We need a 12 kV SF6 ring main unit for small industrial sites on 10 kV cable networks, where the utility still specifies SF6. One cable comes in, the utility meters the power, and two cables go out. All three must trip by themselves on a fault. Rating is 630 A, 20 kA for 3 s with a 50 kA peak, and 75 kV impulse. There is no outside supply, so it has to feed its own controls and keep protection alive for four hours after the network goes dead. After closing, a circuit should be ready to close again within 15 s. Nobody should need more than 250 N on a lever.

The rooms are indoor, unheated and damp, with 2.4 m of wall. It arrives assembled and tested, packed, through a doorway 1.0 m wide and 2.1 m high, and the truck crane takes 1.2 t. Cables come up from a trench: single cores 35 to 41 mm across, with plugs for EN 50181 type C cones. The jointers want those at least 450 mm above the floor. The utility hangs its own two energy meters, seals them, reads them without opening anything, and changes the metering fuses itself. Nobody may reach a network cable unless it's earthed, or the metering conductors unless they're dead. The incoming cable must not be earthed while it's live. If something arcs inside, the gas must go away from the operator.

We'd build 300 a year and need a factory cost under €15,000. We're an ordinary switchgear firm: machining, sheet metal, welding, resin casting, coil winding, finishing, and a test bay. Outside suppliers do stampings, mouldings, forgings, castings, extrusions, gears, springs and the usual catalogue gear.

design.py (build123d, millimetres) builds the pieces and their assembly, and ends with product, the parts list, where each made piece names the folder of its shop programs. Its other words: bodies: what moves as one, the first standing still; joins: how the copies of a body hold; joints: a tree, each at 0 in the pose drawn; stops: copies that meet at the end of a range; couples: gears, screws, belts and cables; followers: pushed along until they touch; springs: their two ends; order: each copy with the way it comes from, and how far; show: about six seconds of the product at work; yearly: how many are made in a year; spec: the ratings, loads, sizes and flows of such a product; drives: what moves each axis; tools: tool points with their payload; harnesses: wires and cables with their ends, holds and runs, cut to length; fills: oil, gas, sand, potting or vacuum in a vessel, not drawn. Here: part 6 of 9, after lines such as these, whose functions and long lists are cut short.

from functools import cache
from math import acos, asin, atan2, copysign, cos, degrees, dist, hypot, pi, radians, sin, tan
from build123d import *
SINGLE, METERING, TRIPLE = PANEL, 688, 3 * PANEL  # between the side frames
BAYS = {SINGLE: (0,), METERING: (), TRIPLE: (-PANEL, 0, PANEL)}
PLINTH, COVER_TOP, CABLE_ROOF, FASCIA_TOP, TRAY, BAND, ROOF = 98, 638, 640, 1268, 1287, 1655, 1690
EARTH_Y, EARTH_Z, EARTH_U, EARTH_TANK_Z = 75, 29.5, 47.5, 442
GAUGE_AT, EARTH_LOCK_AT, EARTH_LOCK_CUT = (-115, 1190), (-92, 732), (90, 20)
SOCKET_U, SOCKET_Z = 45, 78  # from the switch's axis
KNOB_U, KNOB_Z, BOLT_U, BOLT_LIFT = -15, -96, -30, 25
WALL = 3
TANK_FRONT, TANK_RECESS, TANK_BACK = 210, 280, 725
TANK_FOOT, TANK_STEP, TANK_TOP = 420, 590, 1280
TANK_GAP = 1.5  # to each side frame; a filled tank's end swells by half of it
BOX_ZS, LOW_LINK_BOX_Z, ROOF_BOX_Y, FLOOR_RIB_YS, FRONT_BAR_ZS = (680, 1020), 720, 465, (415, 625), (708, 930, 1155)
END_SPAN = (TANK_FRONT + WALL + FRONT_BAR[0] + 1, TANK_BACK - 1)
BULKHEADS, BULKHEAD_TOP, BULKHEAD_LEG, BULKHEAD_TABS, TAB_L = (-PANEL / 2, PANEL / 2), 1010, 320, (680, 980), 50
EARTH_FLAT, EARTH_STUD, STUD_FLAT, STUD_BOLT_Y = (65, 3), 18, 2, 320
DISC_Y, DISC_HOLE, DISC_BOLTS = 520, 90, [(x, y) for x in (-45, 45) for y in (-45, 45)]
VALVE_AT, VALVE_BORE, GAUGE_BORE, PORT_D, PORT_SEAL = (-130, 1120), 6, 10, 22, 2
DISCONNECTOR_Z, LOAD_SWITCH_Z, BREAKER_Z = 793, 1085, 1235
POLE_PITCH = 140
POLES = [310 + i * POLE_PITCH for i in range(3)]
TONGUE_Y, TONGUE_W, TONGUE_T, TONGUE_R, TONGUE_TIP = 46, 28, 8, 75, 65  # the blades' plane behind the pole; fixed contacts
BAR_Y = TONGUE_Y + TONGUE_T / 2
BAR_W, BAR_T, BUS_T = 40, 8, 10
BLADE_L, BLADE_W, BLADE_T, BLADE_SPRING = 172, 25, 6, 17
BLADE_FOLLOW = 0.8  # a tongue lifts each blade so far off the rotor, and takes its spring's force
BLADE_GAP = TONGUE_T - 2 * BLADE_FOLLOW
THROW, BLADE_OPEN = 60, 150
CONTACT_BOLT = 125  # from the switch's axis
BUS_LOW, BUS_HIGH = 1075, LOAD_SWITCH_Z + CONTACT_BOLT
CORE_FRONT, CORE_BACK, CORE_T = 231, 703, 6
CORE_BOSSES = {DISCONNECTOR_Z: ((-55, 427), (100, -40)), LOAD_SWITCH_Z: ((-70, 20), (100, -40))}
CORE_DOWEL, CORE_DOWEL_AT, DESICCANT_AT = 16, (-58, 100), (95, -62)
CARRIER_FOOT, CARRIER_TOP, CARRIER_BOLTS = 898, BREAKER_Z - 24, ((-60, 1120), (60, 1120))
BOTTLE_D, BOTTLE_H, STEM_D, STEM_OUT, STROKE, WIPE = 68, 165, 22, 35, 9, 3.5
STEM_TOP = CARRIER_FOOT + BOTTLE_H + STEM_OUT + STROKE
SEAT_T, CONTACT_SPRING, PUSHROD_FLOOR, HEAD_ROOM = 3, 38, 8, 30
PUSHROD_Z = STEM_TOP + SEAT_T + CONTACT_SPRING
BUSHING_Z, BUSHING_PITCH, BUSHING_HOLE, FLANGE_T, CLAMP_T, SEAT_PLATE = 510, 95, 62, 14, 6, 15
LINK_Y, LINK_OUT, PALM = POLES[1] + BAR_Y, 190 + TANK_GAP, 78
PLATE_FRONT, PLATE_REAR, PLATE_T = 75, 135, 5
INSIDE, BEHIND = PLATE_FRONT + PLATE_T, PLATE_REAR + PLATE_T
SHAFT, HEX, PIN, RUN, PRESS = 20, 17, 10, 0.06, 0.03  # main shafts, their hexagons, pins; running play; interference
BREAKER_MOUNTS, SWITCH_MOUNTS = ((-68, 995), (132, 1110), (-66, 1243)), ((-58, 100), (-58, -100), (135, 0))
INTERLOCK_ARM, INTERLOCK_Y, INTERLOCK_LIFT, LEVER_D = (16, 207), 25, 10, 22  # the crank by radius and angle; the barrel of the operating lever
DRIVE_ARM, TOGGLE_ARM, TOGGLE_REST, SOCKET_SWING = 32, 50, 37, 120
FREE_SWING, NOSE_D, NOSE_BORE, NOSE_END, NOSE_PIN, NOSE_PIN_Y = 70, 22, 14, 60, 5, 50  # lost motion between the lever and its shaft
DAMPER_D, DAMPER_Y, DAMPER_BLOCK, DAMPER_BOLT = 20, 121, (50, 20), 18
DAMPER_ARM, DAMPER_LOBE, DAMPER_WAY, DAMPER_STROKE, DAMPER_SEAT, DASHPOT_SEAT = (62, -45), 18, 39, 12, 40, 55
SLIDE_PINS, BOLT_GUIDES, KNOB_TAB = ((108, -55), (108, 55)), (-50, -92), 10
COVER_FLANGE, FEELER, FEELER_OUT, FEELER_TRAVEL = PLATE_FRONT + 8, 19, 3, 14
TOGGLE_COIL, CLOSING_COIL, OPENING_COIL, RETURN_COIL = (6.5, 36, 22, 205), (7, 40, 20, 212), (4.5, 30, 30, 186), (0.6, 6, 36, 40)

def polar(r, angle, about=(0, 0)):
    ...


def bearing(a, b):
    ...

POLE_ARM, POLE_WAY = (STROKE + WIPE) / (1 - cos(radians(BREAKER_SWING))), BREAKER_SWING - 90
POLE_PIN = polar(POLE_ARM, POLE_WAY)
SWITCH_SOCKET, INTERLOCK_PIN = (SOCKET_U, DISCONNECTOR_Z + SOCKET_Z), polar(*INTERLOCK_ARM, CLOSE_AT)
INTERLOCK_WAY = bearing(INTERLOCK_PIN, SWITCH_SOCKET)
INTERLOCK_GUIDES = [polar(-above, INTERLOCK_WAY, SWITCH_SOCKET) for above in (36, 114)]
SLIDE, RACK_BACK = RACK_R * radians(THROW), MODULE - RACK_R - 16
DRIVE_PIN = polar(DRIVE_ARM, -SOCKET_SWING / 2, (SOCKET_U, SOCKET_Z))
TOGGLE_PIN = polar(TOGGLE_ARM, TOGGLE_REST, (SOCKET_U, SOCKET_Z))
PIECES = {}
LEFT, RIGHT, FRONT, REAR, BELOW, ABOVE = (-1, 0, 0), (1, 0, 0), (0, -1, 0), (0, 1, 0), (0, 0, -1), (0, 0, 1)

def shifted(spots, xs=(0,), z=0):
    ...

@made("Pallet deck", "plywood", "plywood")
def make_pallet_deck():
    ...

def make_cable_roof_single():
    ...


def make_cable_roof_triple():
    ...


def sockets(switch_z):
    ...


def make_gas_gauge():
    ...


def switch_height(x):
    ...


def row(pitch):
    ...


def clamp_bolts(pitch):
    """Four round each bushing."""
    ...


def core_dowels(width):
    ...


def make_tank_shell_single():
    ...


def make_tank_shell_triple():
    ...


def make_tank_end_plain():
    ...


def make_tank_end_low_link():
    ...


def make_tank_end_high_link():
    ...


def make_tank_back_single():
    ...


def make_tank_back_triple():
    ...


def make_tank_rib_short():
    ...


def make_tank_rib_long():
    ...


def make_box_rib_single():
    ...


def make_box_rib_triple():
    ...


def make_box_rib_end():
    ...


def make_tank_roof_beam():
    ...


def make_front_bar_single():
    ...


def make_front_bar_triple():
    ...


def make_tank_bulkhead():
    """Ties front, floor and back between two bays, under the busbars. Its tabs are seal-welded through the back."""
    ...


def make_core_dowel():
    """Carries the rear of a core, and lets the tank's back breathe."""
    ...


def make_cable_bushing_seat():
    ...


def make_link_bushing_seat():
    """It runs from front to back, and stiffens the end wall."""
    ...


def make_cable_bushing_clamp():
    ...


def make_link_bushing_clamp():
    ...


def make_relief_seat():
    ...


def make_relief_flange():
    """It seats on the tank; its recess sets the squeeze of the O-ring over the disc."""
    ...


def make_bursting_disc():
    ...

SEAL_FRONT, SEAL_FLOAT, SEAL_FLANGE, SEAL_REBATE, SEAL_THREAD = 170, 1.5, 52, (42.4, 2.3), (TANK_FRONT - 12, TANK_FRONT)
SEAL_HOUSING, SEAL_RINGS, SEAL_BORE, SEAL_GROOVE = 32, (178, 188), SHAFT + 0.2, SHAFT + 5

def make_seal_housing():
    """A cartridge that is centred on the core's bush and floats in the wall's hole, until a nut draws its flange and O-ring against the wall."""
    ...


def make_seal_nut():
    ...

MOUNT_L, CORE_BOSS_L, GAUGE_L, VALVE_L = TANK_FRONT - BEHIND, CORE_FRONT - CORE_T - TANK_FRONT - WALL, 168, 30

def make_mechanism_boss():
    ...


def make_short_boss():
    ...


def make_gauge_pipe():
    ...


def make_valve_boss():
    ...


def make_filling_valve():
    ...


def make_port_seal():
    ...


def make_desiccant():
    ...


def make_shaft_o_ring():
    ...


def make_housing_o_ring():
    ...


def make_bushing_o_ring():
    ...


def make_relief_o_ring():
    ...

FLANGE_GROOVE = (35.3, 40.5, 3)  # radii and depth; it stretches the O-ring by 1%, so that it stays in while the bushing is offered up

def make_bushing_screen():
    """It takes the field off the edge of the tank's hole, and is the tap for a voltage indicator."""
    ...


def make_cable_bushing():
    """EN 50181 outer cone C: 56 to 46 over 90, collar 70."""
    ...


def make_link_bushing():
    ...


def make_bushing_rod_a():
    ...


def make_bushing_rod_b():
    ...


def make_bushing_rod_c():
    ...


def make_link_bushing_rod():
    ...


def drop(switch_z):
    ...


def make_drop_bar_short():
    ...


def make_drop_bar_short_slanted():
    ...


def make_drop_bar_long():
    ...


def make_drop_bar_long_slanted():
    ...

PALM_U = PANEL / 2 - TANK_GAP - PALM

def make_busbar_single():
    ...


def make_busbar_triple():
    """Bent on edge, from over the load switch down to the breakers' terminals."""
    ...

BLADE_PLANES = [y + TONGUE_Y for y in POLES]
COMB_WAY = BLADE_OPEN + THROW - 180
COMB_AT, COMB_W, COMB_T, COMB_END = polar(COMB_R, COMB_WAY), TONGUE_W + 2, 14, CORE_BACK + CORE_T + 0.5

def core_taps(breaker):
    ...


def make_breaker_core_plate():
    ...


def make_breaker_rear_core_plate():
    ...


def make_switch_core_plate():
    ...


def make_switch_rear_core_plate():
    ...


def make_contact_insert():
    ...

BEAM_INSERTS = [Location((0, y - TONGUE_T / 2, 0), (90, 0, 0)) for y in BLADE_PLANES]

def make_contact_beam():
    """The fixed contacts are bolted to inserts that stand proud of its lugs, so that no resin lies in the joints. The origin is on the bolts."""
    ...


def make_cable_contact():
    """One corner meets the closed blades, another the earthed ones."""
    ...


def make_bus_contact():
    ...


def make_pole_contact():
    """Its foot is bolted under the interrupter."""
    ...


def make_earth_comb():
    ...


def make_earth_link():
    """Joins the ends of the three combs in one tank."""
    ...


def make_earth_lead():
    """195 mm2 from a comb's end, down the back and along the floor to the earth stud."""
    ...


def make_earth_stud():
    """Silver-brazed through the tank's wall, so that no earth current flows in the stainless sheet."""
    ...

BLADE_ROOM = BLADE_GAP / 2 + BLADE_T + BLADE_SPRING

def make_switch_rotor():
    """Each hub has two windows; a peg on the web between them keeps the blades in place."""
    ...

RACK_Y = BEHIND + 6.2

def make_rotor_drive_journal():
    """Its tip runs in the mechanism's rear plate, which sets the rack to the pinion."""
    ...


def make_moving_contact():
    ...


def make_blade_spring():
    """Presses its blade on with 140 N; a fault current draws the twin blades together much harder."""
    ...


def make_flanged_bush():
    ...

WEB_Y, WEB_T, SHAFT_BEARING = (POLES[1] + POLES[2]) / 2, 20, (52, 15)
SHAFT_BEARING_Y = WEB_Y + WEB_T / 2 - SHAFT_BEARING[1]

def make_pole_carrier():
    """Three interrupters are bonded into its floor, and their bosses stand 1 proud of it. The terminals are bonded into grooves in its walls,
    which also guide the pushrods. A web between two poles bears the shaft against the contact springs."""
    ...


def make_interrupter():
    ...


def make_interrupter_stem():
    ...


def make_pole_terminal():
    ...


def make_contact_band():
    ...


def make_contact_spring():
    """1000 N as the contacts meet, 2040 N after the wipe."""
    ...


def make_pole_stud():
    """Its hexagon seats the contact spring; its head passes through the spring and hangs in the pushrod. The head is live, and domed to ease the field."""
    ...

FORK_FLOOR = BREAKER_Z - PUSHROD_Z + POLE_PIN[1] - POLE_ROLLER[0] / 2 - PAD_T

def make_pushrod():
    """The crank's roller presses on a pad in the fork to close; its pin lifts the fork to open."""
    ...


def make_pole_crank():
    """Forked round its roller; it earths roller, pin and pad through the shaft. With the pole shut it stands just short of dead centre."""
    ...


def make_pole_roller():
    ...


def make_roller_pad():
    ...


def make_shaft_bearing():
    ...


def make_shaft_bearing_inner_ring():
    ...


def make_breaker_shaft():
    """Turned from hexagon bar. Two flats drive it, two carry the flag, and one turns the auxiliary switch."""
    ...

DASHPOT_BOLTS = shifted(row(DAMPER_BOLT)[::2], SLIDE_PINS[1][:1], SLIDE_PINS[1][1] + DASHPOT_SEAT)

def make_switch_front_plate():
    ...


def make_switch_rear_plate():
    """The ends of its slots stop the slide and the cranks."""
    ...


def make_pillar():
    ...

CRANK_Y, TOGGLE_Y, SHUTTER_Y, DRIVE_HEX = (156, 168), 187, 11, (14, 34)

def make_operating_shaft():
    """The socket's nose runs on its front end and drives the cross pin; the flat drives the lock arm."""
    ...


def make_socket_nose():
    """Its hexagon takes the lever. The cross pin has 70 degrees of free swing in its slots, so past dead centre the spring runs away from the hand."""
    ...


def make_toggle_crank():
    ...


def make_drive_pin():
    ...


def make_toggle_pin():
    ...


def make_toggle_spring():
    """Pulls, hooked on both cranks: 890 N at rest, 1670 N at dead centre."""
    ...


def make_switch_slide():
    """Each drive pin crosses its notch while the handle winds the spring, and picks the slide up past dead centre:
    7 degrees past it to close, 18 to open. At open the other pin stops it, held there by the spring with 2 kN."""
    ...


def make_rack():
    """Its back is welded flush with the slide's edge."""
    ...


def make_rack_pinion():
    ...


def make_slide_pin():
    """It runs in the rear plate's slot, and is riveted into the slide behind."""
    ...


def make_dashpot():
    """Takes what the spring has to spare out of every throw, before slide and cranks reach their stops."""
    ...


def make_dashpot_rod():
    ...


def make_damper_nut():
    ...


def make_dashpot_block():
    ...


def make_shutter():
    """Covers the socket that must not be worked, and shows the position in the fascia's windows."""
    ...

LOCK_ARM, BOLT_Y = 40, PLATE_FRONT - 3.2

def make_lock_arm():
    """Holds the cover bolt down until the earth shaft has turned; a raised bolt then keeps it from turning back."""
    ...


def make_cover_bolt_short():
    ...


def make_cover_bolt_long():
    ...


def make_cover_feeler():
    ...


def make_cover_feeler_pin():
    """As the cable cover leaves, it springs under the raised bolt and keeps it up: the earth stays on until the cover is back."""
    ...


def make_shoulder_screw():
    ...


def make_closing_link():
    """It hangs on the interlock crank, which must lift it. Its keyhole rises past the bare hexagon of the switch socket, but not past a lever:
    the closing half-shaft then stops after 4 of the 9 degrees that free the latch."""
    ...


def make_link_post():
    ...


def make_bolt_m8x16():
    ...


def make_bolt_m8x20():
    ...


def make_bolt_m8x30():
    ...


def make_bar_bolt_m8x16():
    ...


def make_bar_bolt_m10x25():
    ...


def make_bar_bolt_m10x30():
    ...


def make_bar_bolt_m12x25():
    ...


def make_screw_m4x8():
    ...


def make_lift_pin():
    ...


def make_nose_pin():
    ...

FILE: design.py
# ================================================================ places, bodies and order of assembly
AT, BODIES = {name: [] for name in PIECES}, {"frame": []}
JOINS, JOINTS, STOPS, COUPLES, FOLLOWERS, SPRINGS, DRIVES, FILLS, ORDER = ([] for _ in range(9))
ANTICLOCKWISE, CLOCKWISE = FRONT, REAR
OVER_PLINTH = [(0, 0, 110), (0, -300, 0)]


def front(spot, y=0, angle=0):
    """On a face that looks at the operator."""
    return Pos(spot[0], y, spot[1]) * Rot(90, 0, 0) * Rot(0, 0, angle)


def rear(spot, y, angle=0):
    return front(spot, y, angle) * Rot(0, 180, 0)


def sideways(x, spot, side):
    """On a face that looks right (1) or left (-1); its x runs to the rear."""
    return Location(Plane((x, *spot), REAR, (side, 0, 0)))


def under(x, y, z):
    return Pos(x, y, z) * Rot(180, 0, 0)


def on_axis(spot, y=0, angle=0):
    return Pos(spot[0], y, spot[1]) * Rot(0, -angle, 0)


def point(frame, spot, y):
    return list((frame * on_axis(spot, y)).position)


def put(maker, place, body="frame"):
    AT[maker.piece].append(place)
    copy = f"{maker.piece}-{len(AT[maker.piece])}"
    BODIES.setdefault(body, []).append(copy)
    return copy


def nearest(maker, place):
    ways = [(each.position - place.position).length for each in AT[maker.piece]]
    return f"{maker.piece}-{ways.index(min(ways)) + 1}"


def step(copies, way, travel):
    """way: the side that it comes from, a list of moves from its place outward, or how it is made in place."""
    how = {"in_place": way} if isinstance(way, str) else {"path": way} if isinstance(way, list) else {"from": way, "travel": travel} if way else {}
    return {"put": copies, **how}


def fit(steps, maker, places, way=None, travel=60, body="frame", join=None):
    """Puts one copy, or a list of them, in one step; join is (the other copy, how)."""
    copies = [put(maker, place, body) for place in (places if isinstance(places, list) else [places])]
    if copies:
        steps.append(step(copies, way, travel))
    if join:
        JOINS.extend([join[0], copy, join[1]] for copy in copies)
    return copies if isinstance(places, list) else copies[0]


def fit_unit(steps, fixed, moving, place, body, way, travel=60, on="frame", moving_place=None):
    copies = [put(fixed, place, on), put(moving, moving_place or place, body)]
    steps.append(step(copies, way, travel))
    return copies


def cast_round(steps, resin, *inserts, body="frame"):
    """Lays the inserts in the mould and casts the resin over them; each is (maker, place or places, the way in). Gives the copies, the resin last."""
    copies = [copy for maker, at, way in (*inserts, resin) for copy in fit(steps, maker, at if isinstance(at, list) else [at], way, 400, body)]
    JOINS.extend([copies[-1], insert, "overmould"] for insert in copies[:-1])
    return copies


def group(steps, name, way, travel=60):
    """A sub-assembly that is built aside and then put in: gives its list of steps."""
    steps += [{"group": name, "steps": []}, step(["@" + name], way, travel)]
    return steps[-2]["steps"]


def joint(name, kind, at, axis, span=None, on="frame", stops=(), **more):
    JOINTS.append({"name": name, "type": kind, "on": on, "moves": name, "at": at, "axis": axis, **({"range": span} if span else {}), **more})
    STOPS.extend({"joint": name, "at": end, "between": pair} for end, pair in zip(span or (), stops) if pair)


def hook_spring(steps, maker, sizes, frame, y, pin, ends, way):
    """A tension spring between two pins: ends are (body, spot)."""
    (first, a), (second, b) = ends
    angle = bearing(a, b)
    copy = fit(steps, maker, frame * on_axis(polar(-(pin + sizes[0]) / 2, angle, a), y, angle - 90), way)
    SPRINGS.append({"copy": copy, "from": [first, point(frame, a, y)], "to": [second, point(frame, b, y)]})
    return copy


# ---------------------------------------------------------------- cores and tanks
def fit_poles(steps, bay, name):
    """The carrier with three poles and the breaker shaft."""
    shaft_body, axis = f"{name} breaker", bay * Pos(0, 0, BREAKER_Z)
    carrier = fit(steps, make_pole_carrier, bay)
    cranks, followers = [], []
    for phase, y, pin_side in zip("ABC", POLES, (1, -1, 1)):
        pole, stem_body, rod_body = bay * Pos(0, y, 0), f"{name} stem {phase}", f"{name} pushrod {phase}"
        bottle, stem = fit_unit(steps, make_interrupter, make_interrupter_stem, pole * Pos(0, 0, CARRIER_FOOT), stem_body, ABOVE, 320,
                                moving_place=pole * Pos(0, 0, CARRIER_FOOT + STROKE))
        JOINS.append([carrier, bottle, "glue"])
        fit(steps, make_pole_contact, pole * Pos(0, TONGUE_Y, DISCONNECTOR_Z), BELOW)
        fit(steps, make_bar_bolt_m10x25, pole * under(0, 0, CARRIER_FOOT - TONGUE_T), BELOW)
        sub = group(steps, f"{name} terminal {phase}", ABOVE, 150)
        terminal = fit(sub, make_pole_terminal, pole * Pos(0, 0, BUS_LOW), join=(carrier, "glue"))
        fit(sub, make_contact_band, pole * Pos(0, 0, BUS_LOW), ABOVE, join=(terminal, "snap"))
        sub = group(steps, f"{name} drive {phase}", ABOVE, 150)
        stud = fit(sub, make_pole_stud, pole * Pos(0, 0, STEM_TOP), body=stem_body)
        spring = fit(sub, make_contact_spring, pole * Pos(0, 0, STEM_TOP + SEAT_T), ABOVE, 70, stem_body)
        pushrod = fit(sub, make_pushrod, pole * Pos(0, 0, PUSHROD_Z), FRONT, 70, rod_body)
        pad = fit(sub, make_roller_pad, pole * Pos(0, 0, PUSHROD_Z + FORK_FLOOR), ABOVE, body=rod_body, join=(pushrod, "glue"))
        roller = fit(steps, make_pole_roller, axis * on_axis(POLE_PIN, y), ABOVE, body=shaft_body)
        cranks.append(fit(steps, make_pole_crank, axis * on_axis((0, 0), y, POLE_WAY), ABOVE, body=shaft_body))
        fit(steps, make_lift_pin, axis * rear(POLE_PIN, y - 17.5), [(0, 50 * pin_side, 0), (0, 0, 80)], body=shaft_body, join=(cranks[-1], "press"))
        SPRINGS.append({"copy": spring, "from": [stem_body, point(bay, (0, STEM_TOP + SEAT_T), y)], "to": [rod_body, point(bay, (0, PUSHROD_Z), y)]})
        joint(rod_body, "slide", point(bay, (0, PUSHROD_Z + 20), y), BELOW, [0, STROKE + WIPE])
        joint(stem_body, "slide", point(bay, (0, CARRIER_FOOT + BOTTLE_H), y), BELOW, [0, STROKE], stops=(None, [stem, bottle]))
        followers += [{"joint": rod_body, "between": [pad, roller], "toward": -1}, {"joint": stem_body, "between": [stud, pushrod], "toward": 1}]
    outer, inner = fit_unit(steps, make_shaft_bearing, make_shaft_bearing_inner_ring, axis * Pos(0, SHAFT_BEARING_Y, 0), shaft_body, [(0, SHAFT_BEARING[1] + 2, 0), (0, 0, 80)])
    shaft = fit(steps, make_breaker_shaft, axis, FRONT, 500, shaft_body)
    JOINS.extend([[carrier, outer, "glue"], *([shaft, crank, "press"] for crank in cranks)])
    return shaft, followers


def fit_blades(steps, axis, name, rotor):
    """Each blade slides on its peg against its spring, as far as the fixed contacts lift it."""
    rotor_body, turn, along = f"{name} switch", axis * on_axis((0, 0), angle=BLADE_OPEN), polar(130, BLADE_OPEN)
    out = (along[0], 0, along[1])
    for phase, y in enumerate(BLADE_PLANES):
        for face, side in ((front, -1), (rear, 1)):
            body, back = f"{name} blade {'ABC'[phase]} {face.__name__}", y + side * (BLADE_GAP / 2 + BLADE_T)
            blade = fit(steps, make_moving_contact, turn * face((0, 0), y + side * BLADE_GAP / 2), [(0, 6 * side, 0), out], body=body)
            spring = fit(steps, make_blade_spring, turn * face((0, 0), back), [out], body=rotor_body, join=(rotor, "snap"))
            SPRINGS.append({"copy": spring, "from": [body, point(axis, (0, 0), back)], "to": [rotor_body, point(axis, (0, 0), y + side * BLADE_ROOM)]})
            joint(body, "slide", point(axis, (0, 0), back - side * BLADE_T / 2), (0, side, 0), [0, BLADE_FOLLOW], rotor_body, stops=[[blade, rotor]], holds_by="load")


def blades(*names, lift=BLADE_FOLLOW):
    """The blades of these panels, as they stand on the fixed contacts."""
    return {body: lift for body in BODIES for name in names if body.startswith(f"{name} blade")}


def fit_core(steps, bay, name, switch_z):
    """A switch core between its end plates. Gives the shafts that pass through the tank's front, and what follows them."""
    breaker, rotor_body, axis = switch_z == DISCONNECTOR_Z, f"{name} switch", bay * Pos(0, 0, switch_z)
    plates = (make_breaker_core_plate, make_breaker_rear_core_plate) if breaker else (make_switch_core_plate, make_switch_rear_core_plate)
    bearings = [(0, 0)] + [(0, BREAKER_Z - switch_z)] * breaker
    low = (0, -CONTACT_BOLT)
    first = fit(steps, plates[0], axis * Pos(0, CORE_FRONT - CORE_T, 0))
    fit(steps, make_flanged_bush, [axis * rear(spot, CORE_FRONT) for spot in bearings], REAR, join=(first, "press"))
    shaft, followers = fit_poles(group(steps, f"{name} poles", REAR, 240), bay, name) if breaker else (None, [])

    sub, turn = group(steps, f"{name} rotor", REAR, 100), axis * on_axis((0, 0), angle=BLADE_OPEN)
    journal, rotor = cast_round(sub, (make_switch_rotor, turn, REAR), (make_rotor_drive_journal, turn, None), body=rotor_body)
    joint(rotor_body, "hinge", point(axis, (0, 0), CORE_FRONT), CLOCKWISE, [-THROW, THROW])
    fit_blades(sub, axis, name, rotor)

    for side, angle in [(-1, 0)] + [(1, 90)] * (not breaker):
        place, sub = axis * on_axis((0, side * CONTACT_BOLT), angle=angle), group(steps, f"{name} {'upper' if side > 0 else 'lower'} beam", [(0, 8, 0), (0, 0, 100 * side)])
        cast_round(sub, (make_contact_beam, place, REAR), (make_contact_insert, [place * insert for insert in BEAM_INSERTS], None))
    fit(steps, make_earth_comb, axis * on_axis((0, 0), angle=COMB_WAY), RIGHT, 80)
    sub = group(steps, f"{name} end plate", REAR)
    last = fit(sub, plates[1], axis * Pos(0, CORE_BACK, 0))
    fit(sub, make_flanged_bush, [axis * front(spot, CORE_BACK) for spot in bearings], FRONT, join=(last, "press"))
    fit(steps, make_bolt_m8x16, axis * front(COMB_AT, CORE_FRONT - CORE_T), FRONT)
    for spot in core_taps(breaker):
        for place, way in ((front(spot, CORE_BACK - 10), -1), (rear(spot, CORE_FRONT + 10), 1)):
            fit(steps, make_bar_bolt_m8x16, axis * place, [(0, 18 * way, 0), (copysign(120, spot[0]), 0, 0)])

    fit(steps, make_cable_contact, [axis * Pos(0, y, 0) for y in BLADE_PLANES], BELOW, 150)
    straight, slanted = (make_drop_bar_short, make_drop_bar_short_slanted) if breaker else (make_drop_bar_long, make_drop_bar_long_slanted)
    for k, y in zip((-1, 0, 1), POLES):
        way = bearing((0, 0), (k * BUSHING_PITCH, -drop(switch_z)))
        fit(steps, slanted if k else straight, axis * front(low, y + BAR_Y + BAR_T, way), BELOW, 100)
    fit(steps, make_bar_bolt_m10x30, [axis * rear(low, y + BAR_Y + BAR_T) for y in POLES], REAR, 35)
    return journal, shaft, followers


def fit_bushings(steps, name, seat, body, conductors, clamp, pitch, way):
    for phase, (x, _), conductor in zip("ABC", row(pitch), conductors):
        place, sub = seat * Pos(x, 0, 0), group(steps, f"{name} bushing {phase}", way, 600)
        *_, resin = cast_round(sub, (body, place, way), (conductor, place, None), (make_bushing_screen, place, way))
        fit(sub, make_bushing_o_ring, place * Pos(0, 0, FLANGE_GROOVE[2] / 2), tuple(-v for v in way), 380, join=(resin, "press"))
    fit(steps, clamp, seat, way, 250)
    fit(steps, make_bolt_m8x30, [seat * Pos(x, y, FLANGE_T + CLAMP_T) for x, y in clamp_bolts(pitch)], way, 250)


def fit_tank(steps, section, width, names):
    """A tank, filled and sealed, with its mechanisms. Gives the cable roof under them."""
    single, w = width == SINGLE, width / 2 - TANK_GAP
    title, bays = names[0], [(section * Pos(x, 0, 0), name, switch_height(x)) for x, name in zip(BAYS[width], names)]
    link_side, link_z, box_rib = (1, BUS_LOW, make_box_rib_single) if single else (-1, BUS_HIGH, make_box_rib_triple)
    link_seat, relief = section * sideways(link_side * w, (LINK_Y, link_z), link_side), section * under(0, DISC_Y, TANK_FOOT)
    seats = [bay * front((0, BUSHING_Z), TANK_RECESS) for bay, _, _ in bays]
    passages = [bay * on_axis((0, h)) for bay, _, z in bays for h in [z] + [BREAKER_Z] * (z == DISCONNECTOR_Z)]
    core_mounts = [(bay, spot) for bay, _, z in bays for spot in shifted(CORE_BOSSES[z], z=z)]

    shell = fit(steps, make_tank_shell_single if single else make_tank_shell_triple, section)
    welded = (shell, "weld")
    fit(steps, make_cable_bushing_seat, seats, REAR, 500, join=welded)
    fit(steps, make_relief_seat, relief, REAR, 300, join=welded)
    fit(steps, make_short_boss, [bay * rear(spot, TANK_FRONT + WALL) for bay, spot in core_mounts], REAR, 520, join=welded)
    fit(steps, make_earth_stud, section * on_axis((EARTH_U, EARTH_TANK_Z)), FRONT, 130, join=(shell, "solder"))
    fit(steps, make_mechanism_boss, [bay * front(spot, TANK_FRONT) for bay, _, z in bays
                                     for spot in shifted(SWITCH_MOUNTS, z=z) + list(BREAKER_MOUNTS) * (z == DISCONNECTOR_Z)], FRONT, join=welded)
    fit(steps, make_gauge_pipe, bays[0][0] * front(GAUGE_AT, TANK_FRONT), FRONT, 100, join=welded)
    fit(steps, make_valve_boss, bays[0][0] * front(VALVE_AT, TANK_FRONT), FRONT, 200, join=welded)
    fit(steps, make_front_bar_single if single else make_front_bar_triple, [section * Pos(0, TANK_FRONT + WALL, z) for z in FRONT_BAR_ZS], REAR, 520, join=welded)
    bulkheads = fit(steps, make_tank_bulkhead, [section * Pos(x, 0, 0) for x in BULKHEADS if not single], REAR, 520, join=welded)
    fit(steps, make_tank_rib_short if single else make_tank_rib_long, [section * Pos(0, y, TANK_FOOT + WALL) for y in FLOOR_RIB_YS], RIGHT, width, join=welded)
    fit(steps, box_rib if single else make_tank_roof_beam, section * Pos(0, ROOF_BOX_Y, TANK_TOP), ABOVE, join=welded)
    for side in (-1, 1):
        sub = group(steps, f"{title} tank end {'left' if side < 0 else 'right'}", (side, 0, 0))
        maker = make_tank_end_plain if side != link_side else make_tank_end_low_link if single else make_tank_end_high_link
        end = fit(sub, maker, section * Pos(side * (w - WALL / 2), 0, 0), join=welded)
        fit(sub, make_box_rib_end, [section * sideways(side * (w - WALL), (sum(END_SPAN) / 2, z), -side)
                                    for z in ([LOW_LINK_BOX_Z] if maker is make_tank_end_low_link else BOX_ZS)], (-side, 0, 0), join=(end, "weld"))
        if side == link_side:
            fit(sub, make_link_bushing_seat, link_seat, (-side, 0, 0), join=(end, "weld"))

    active, shafts = group(steps, f"{title} active part", REAR, 720), {}
    for bay, name, z in bays[::-1]:
        if z == DISCONNECTOR_Z:
            shafts[name] = fit_core(group(active, f"{name} core", LEFT, 300), bay, name, z)
    breakers = [bay for bay, _, z in bays if z == DISCONNECTOR_Z]
    fit(active, make_busbar_single if single else make_busbar_triple, [section * Pos(0, y + BAR_Y, BUS_LOW) for y in POLES], (link_side, 0, 0), 500)
    fit(active, make_bar_bolt_m10x25, [bay * rear((0, BUS_LOW), y + BAR_Y + BUS_T) for bay in breakers for y in POLES], [(0, 25.5, 0), (120, 0, 0), (0, 0, 250)])
    if not single:
        bay, name, z = bays[0]
        shafts[name] = fit_core(group(active, f"{name} core", [(0, -5, 0), (-300, 0, 0)]), bay, name, z)
        fit(active, make_bus_contact, [bay * Pos(0, y, z) for y in BLADE_PLANES], [(0, 0, 5), (-200, 0, 0)])
        fit(active, make_bar_bolt_m10x30, [bay * rear((0, BUS_HIGH), y + BAR_Y + BUS_T) for y in POLES], REAR, 35)
    for i, passage in enumerate(passages, 1):
        sub = group(active, f"{title} shaft seal {i}", FRONT, 240)
        pressed = (fit(sub, make_seal_housing, passage), "press")
        for y in SEAL_RINGS[::-1]:
            fit(sub, make_shaft_o_ring, passage * front((0, 0), y), FRONT, join=pressed)  # 26 across, in a groove of 25
        fit(sub, make_housing_o_ring, passage * front((0, 0), TANK_FRONT + WALL + SEAL_REBATE[1] / 2), FRONT, join=pressed)
    for bay, (u, z) in core_mounts:
        fit(steps, make_bolt_m8x16, bay * rear((u, z), CORE_FRONT), [(0, 20, 0), (copysign(128, u) - u, 0, 0), (0, 520, 0)])

    fit(steps, make_seal_nut, [passage * front((0, 0), TANK_FRONT) for passage in passages], FRONT, 220)
    for seat, (bay, name, _) in zip(seats, bays):
        fit_bushings(steps, name, seat, make_cable_bushing, (make_bushing_rod_a, make_bushing_rod_b, make_bushing_rod_c), make_cable_bushing_clamp, BUSHING_PITCH, FRONT)
        fit(steps, make_bar_bolt_m12x25, [bay * rear((u, BUSHING_Z), y + BAR_Y + BAR_T) for (u, _), y in zip(row(BUSHING_PITCH), POLES)], REAR, 400)
    fit_bushings(steps, f"{title} link", link_seat, make_link_bushing, [make_link_bushing_rod] * 3, make_link_bushing_clamp, POLE_PITCH, (link_side, 0, 0))
    fit(steps, make_bar_bolt_m10x25, [bays[0][0] * rear((link_side * PALM_U, link_z), y + BAR_Y + BUS_T) for y in POLES],
        [(0, 26, 0), (0, 0, -60), (40 * link_side, 0, 0), (0, 400, 0)])
    fit(steps, make_desiccant, bays[-1][0] * Pos(0, 0, DISCONNECTOR_Z) * front(DESICCANT_AT, CORE_BACK), [(0, -10, 0), (0, 0, -160), (0, 70, 0)])

    t = EARTH_FLAT[1]
    if not single:
        fit(steps, make_earth_link, section * Pos(0, COMB_END, 0), REAR)
    fit(steps, make_earth_lead, section * Pos(0, t * (not single), 0), REAR, 450)
    fit(steps, make_bar_bolt_m8x16, section * Pos(EARTH_U, STUD_BOLT_Y, EARTH_TANK_Z + STUD_FLAT + t), [(0, 0, 18), (-20, 0, 0), (0, 450, 0)])
    fit(steps, make_bar_bolt_m8x16, [section * Pos(x, 0, switch_height(x)) * rear(COMB_AT, COMB_END + t * (1 if single or x else 2)) for x in BAYS[width]], REAR)

    sub = group(steps, f"{title} tank back", REAR)
    back = fit(sub, make_tank_back_single if single else make_tank_back_triple, section * Pos(0, TANK_BACK, 0), join=welded)
    fit(sub, make_core_dowel, [section * on_axis(spot) for spot in core_dowels(width)], FRONT, join=(back, "weld"))
    JOINS.extend([back, bulkhead, "weld"] for bulkhead in bulkheads)
    fit(steps, box_rib, [section * rear((0, z), TANK_BACK + WALL) for z in BOX_ZS], REAR, join=(back, "weld"))
    fit(steps, make_relief_o_ring, relief * Pos(0, 0, 1.5), BELOW)
    fit(steps, make_bursting_disc, relief, BELOW)
    fit(steps, make_relief_flange, relief, BELOW)
    fit(steps, make_bolt_m8x20, [relief * Pos(x, y, 10) for x, y in DISC_BOLTS], BELOW)
    for maker, spot, length in ((make_filling_valve, VALVE_AT, VALVE_L), (make_gas_gauge, GAUGE_AT, GAUGE_L)):
        fit(steps, make_port_seal, bays[0][0] * front(spot, TANK_FRONT - length), FRONT, 200)
        fit(steps, maker, bays[0][0] * front(spot, TANK_FRONT - length - PORT_SEAL), FRONT, 200)
    FILLS.append({"in": shell, "of": "SF6 gas", "litres": 112 * len(bays)})

    for bay, name, z in bays:
        journal, shaft, followers = shafts[name]
        fit_switch_mechanism(steps, bay * Pos(0, 0, z), name, journal)
        if shaft:
            fit_breaker_mechanism(steps, bay, name, shaft)
        FOLLOWERS.extend(followers)
    sub = group(steps, f"{title} cable roof", [(0, 0, -50), (0, -250, 0)])
    ceiling = fit(sub, make_cable_roof_single if single else make_cable_roof_triple, section)
    for bay, name, _ in bays:
        body, spot, y = f"{name} feeler", (BOLT_U, CABLE_ROOF - FEELER / 2), COVER_FLANGE + FEELER_OUT
        feeler = fit_unit(sub, make_cover_feeler, make_cover_feeler_pin, bay * front(spot, y), body, BELOW)
        JOINS.append([ceiling, feeler[0], "weld"])
        joint(body, "slide", point(bay, spot, y), FRONT, [0, FEELER_TRAVEL])
    return ceiling


# ---------------------------------------------------------------- mechanisms
def fit_damper(steps, place, holder, seat, unit, body):
    """Screws a damper into its block and locks it there. Gives its case and its rod."""
    fit(steps, holder, place * Pos(0, 0, seat))
    way = Plane(place).z_dir
    pair = fit_unit(steps, *unit, place, body, tuple(-way), 100)
    fit(steps, make_damper_nut, place * Pos(0, 0, seat + DAMPER_BLOCK[1] / 2), tuple(way), 70)
    return pair


def fit_switch_mechanism(steps, axis, name, journal):
    slide_body, rotor_body = f"{name} slide", f"{name} switch"
    bodies = f"{name} switch socket", f"{name} earth socket"
    pinion = fit(steps, make_rack_pinion, axis * Pos(0, RACK_Y + 1, 0), FRONT, 160, rotor_body, (journal, "press"))
    sub = group(steps, f"{name} toggle", FRONT, 200)
    slide_steps = group(sub, f"{name} rack slide", REAR)
    slide = fit(slide_steps, make_switch_slide, axis * Pos(0, RACK_Y - 6, 0), body=slide_body)
    rack = fit(slide_steps, make_rack, axis * Pos(0, RACK_Y, 0), REAR, body=slide_body, join=(slide, "weld"))
    plate = fit(sub, make_switch_rear_plate, axis * Pos(0, PLATE_REAR, 0), FRONT)
    guides = fit(sub, make_slide_pin, [axis * on_axis(spot) for spot in SLIDE_PINS], FRONT, body=slide_body, join=(slide, "stake"))
    shafts, pins = [], []
    for body, side, socket in zip(bodies, (1, -1), sockets(0)):
        shafts.append(fit(sub, make_operating_shaft, axis * on_axis(socket), FRONT, 170, body))
        crank_steps = group(sub, f"{body} crank", REAR)
        crank = fit(crank_steps, make_toggle_crank, axis * on_axis(socket, sum(CRANK_Y) / 2) * Rot(90 - 90 * side, 0, 0), body=body, join=(shafts[-1], "press"))
        pins.append(fit(crank_steps, make_drive_pin, axis * on_axis((DRIVE_PIN[0], side * DRIVE_PIN[1])), FRONT, body=body, join=(crank, "press")))
        fit(crank_steps, make_toggle_pin, axis * on_axis((TOGGLE_PIN[0], side * TOGGLE_PIN[1])), REAR, body=body, join=(crank, "press"))
        joint(body, "hinge", point(axis, socket, PLATE_REAR), ANTICLOCKWISE if side > 0 else CLOCKWISE, [0, SOCKET_SWING], stops=[[pins[-1], plate]] * 2, after=blades(name))
    hook_spring(sub, make_toggle_spring, TOGGLE_COIL, axis, TOGGLE_Y, PIN, [(body, (TOGGLE_PIN[0], side * TOGGLE_PIN[1])) for body, side in zip(bodies, (1, -1))], REAR)
    fit(steps, make_pillar, [axis * on_axis(spot) for spot in SWITCH_MOUNTS], FRONT, 160)
    fit_damper(group(steps, f"{name} dashpot", FRONT, 160), axis * on_axis(SLIDE_PINS[1], DAMPER_Y), make_dashpot_block, DASHPOT_SEAT, (make_dashpot, make_dashpot_rod), slide_body)
    fit(steps, make_switch_front_plate, axis * Pos(0, PLATE_FRONT, 0), FRONT, 100)
    fit(steps, make_bolt_m8x16, [axis * front(spot, PLATE_FRONT) for spot in (*SWITCH_MOUNTS, *DASHPOT_BOLTS)], FRONT, 100)

    joint(slide_body, "slide", point(axis, SLIDE_PINS[0], BEHIND), ABOVE, [-SLIDE, SLIDE], stops=[[guides[0], plate]] * 2)
    FOLLOWERS.append({"joint": slide_body, "between": [slide, *pins], "pushed": True})
    COUPLES.append({"follows": rotor_body, "drive": slide_body, "ratio": THROW / SLIDE, "between": [pinion, rack]})


def fit_closing_interlock(steps, bay, name):
    body, y, up = f"{name} closing link", INTERLOCK_Y - 1.7, polar(-1, INTERLOCK_WAY)
    fit(steps, make_link_post, [bay * front(spot, PLATE_FRONT) for spot in INTERLOCK_GUIDES], FRONT, 100)
    link = fit(steps, make_closing_link, bay * on_axis(INTERLOCK_PIN, y, INTERLOCK_WAY), FRONT, body=body)
    guides = fit(steps, make_shoulder_screw, [bay * front(spot, INTERLOCK_Y) for spot in INTERLOCK_GUIDES], FRONT)
    pin = fit(steps, make_shoulder_screw, bay * front(INTERLOCK_PIN, INTERLOCK_Y), FRONT, body=f"{name} close latch")
    joint(body, "slide", point(bay, INTERLOCK_GUIDES[0], y), (up[0], 0, up[1]), [0, INTERLOCK_LIFT], stops=[[link, guides[0]]] * 2)
    FOLLOWERS.append({"joint": body, "between": [link, pin], "toward": -1})


def fit_interlock(steps, bay, name, switch_z):
    axis, slide_body, bolt_body, earth_body = bay * Pos(0, 0, switch_z), f"{name} slide", f"{name} cover bolt", f"{name} earth socket"
    maker = make_cover_bolt_short if switch_z == DISCONNECTOR_Z else make_cover_bolt_long
    bolt = fit(steps, maker, axis * Pos(0, BOLT_Y, 0), [(0, 0, BOLT_LIFT), (0, -50, 0), (-25, 0, 0), (0, 0, BOLT_LIFT), (0, -60, 0)], body=bolt_body)
    screws = fit(steps, make_shoulder_screw, [axis * front((BOLT_U, z), PLATE_FRONT) for z in BOLT_GUIDES], FRONT, 120)
    fit(steps, make_lock_arm, axis * on_axis(sockets(0)[1], PLATE_FRONT - 0.2), FRONT, 120, earth_body, (BODIES[earth_body][0], "press"))
    for part, socket in zip(("switch", "earth"), sockets(0)):
        shaft_body, body = f"{name} {part} socket", f"{name} {part} nose"
        nose = fit(steps, make_socket_nose, axis * on_axis(socket), FRONT, 80, body)
        pin = fit(steps, make_nose_pin, axis * sideways(SOCKET_U - NOSE_D / 2, (NOSE_PIN_Y, socket[1]), 1), [(30, 0, 0), (0, -80, 0)], body=shaft_body, join=(BODIES[shaft_body][0], "press"))
        joint(body, "hinge", point(axis, socket, NOSE_PIN_Y), CLOCKWISE, [-FREE_SWING / 2, FREE_SWING / 2], shaft_body, stops=[[nose, pin]] * 2, holds_by="hand")
    fit(steps, make_shutter, axis * Pos(0, SHUTTER_Y, 0), FRONT, body=slide_body)
    fit(steps, make_screw_m4x8, [axis * front(spot, SHUTTER_Y) for spot in SLIDE_PINS], FRONT, body=slide_body)
    joint(bolt_body, "slide", point(axis, (BOLT_U, BOLT_GUIDES[0]), BOLT_Y), ABOVE, [0, BOLT_LIFT], stops=[[bolt, screws[0]]] * 2, after={**blades(name), earth_body: SOCKET_SWING}, holds_by="hand")
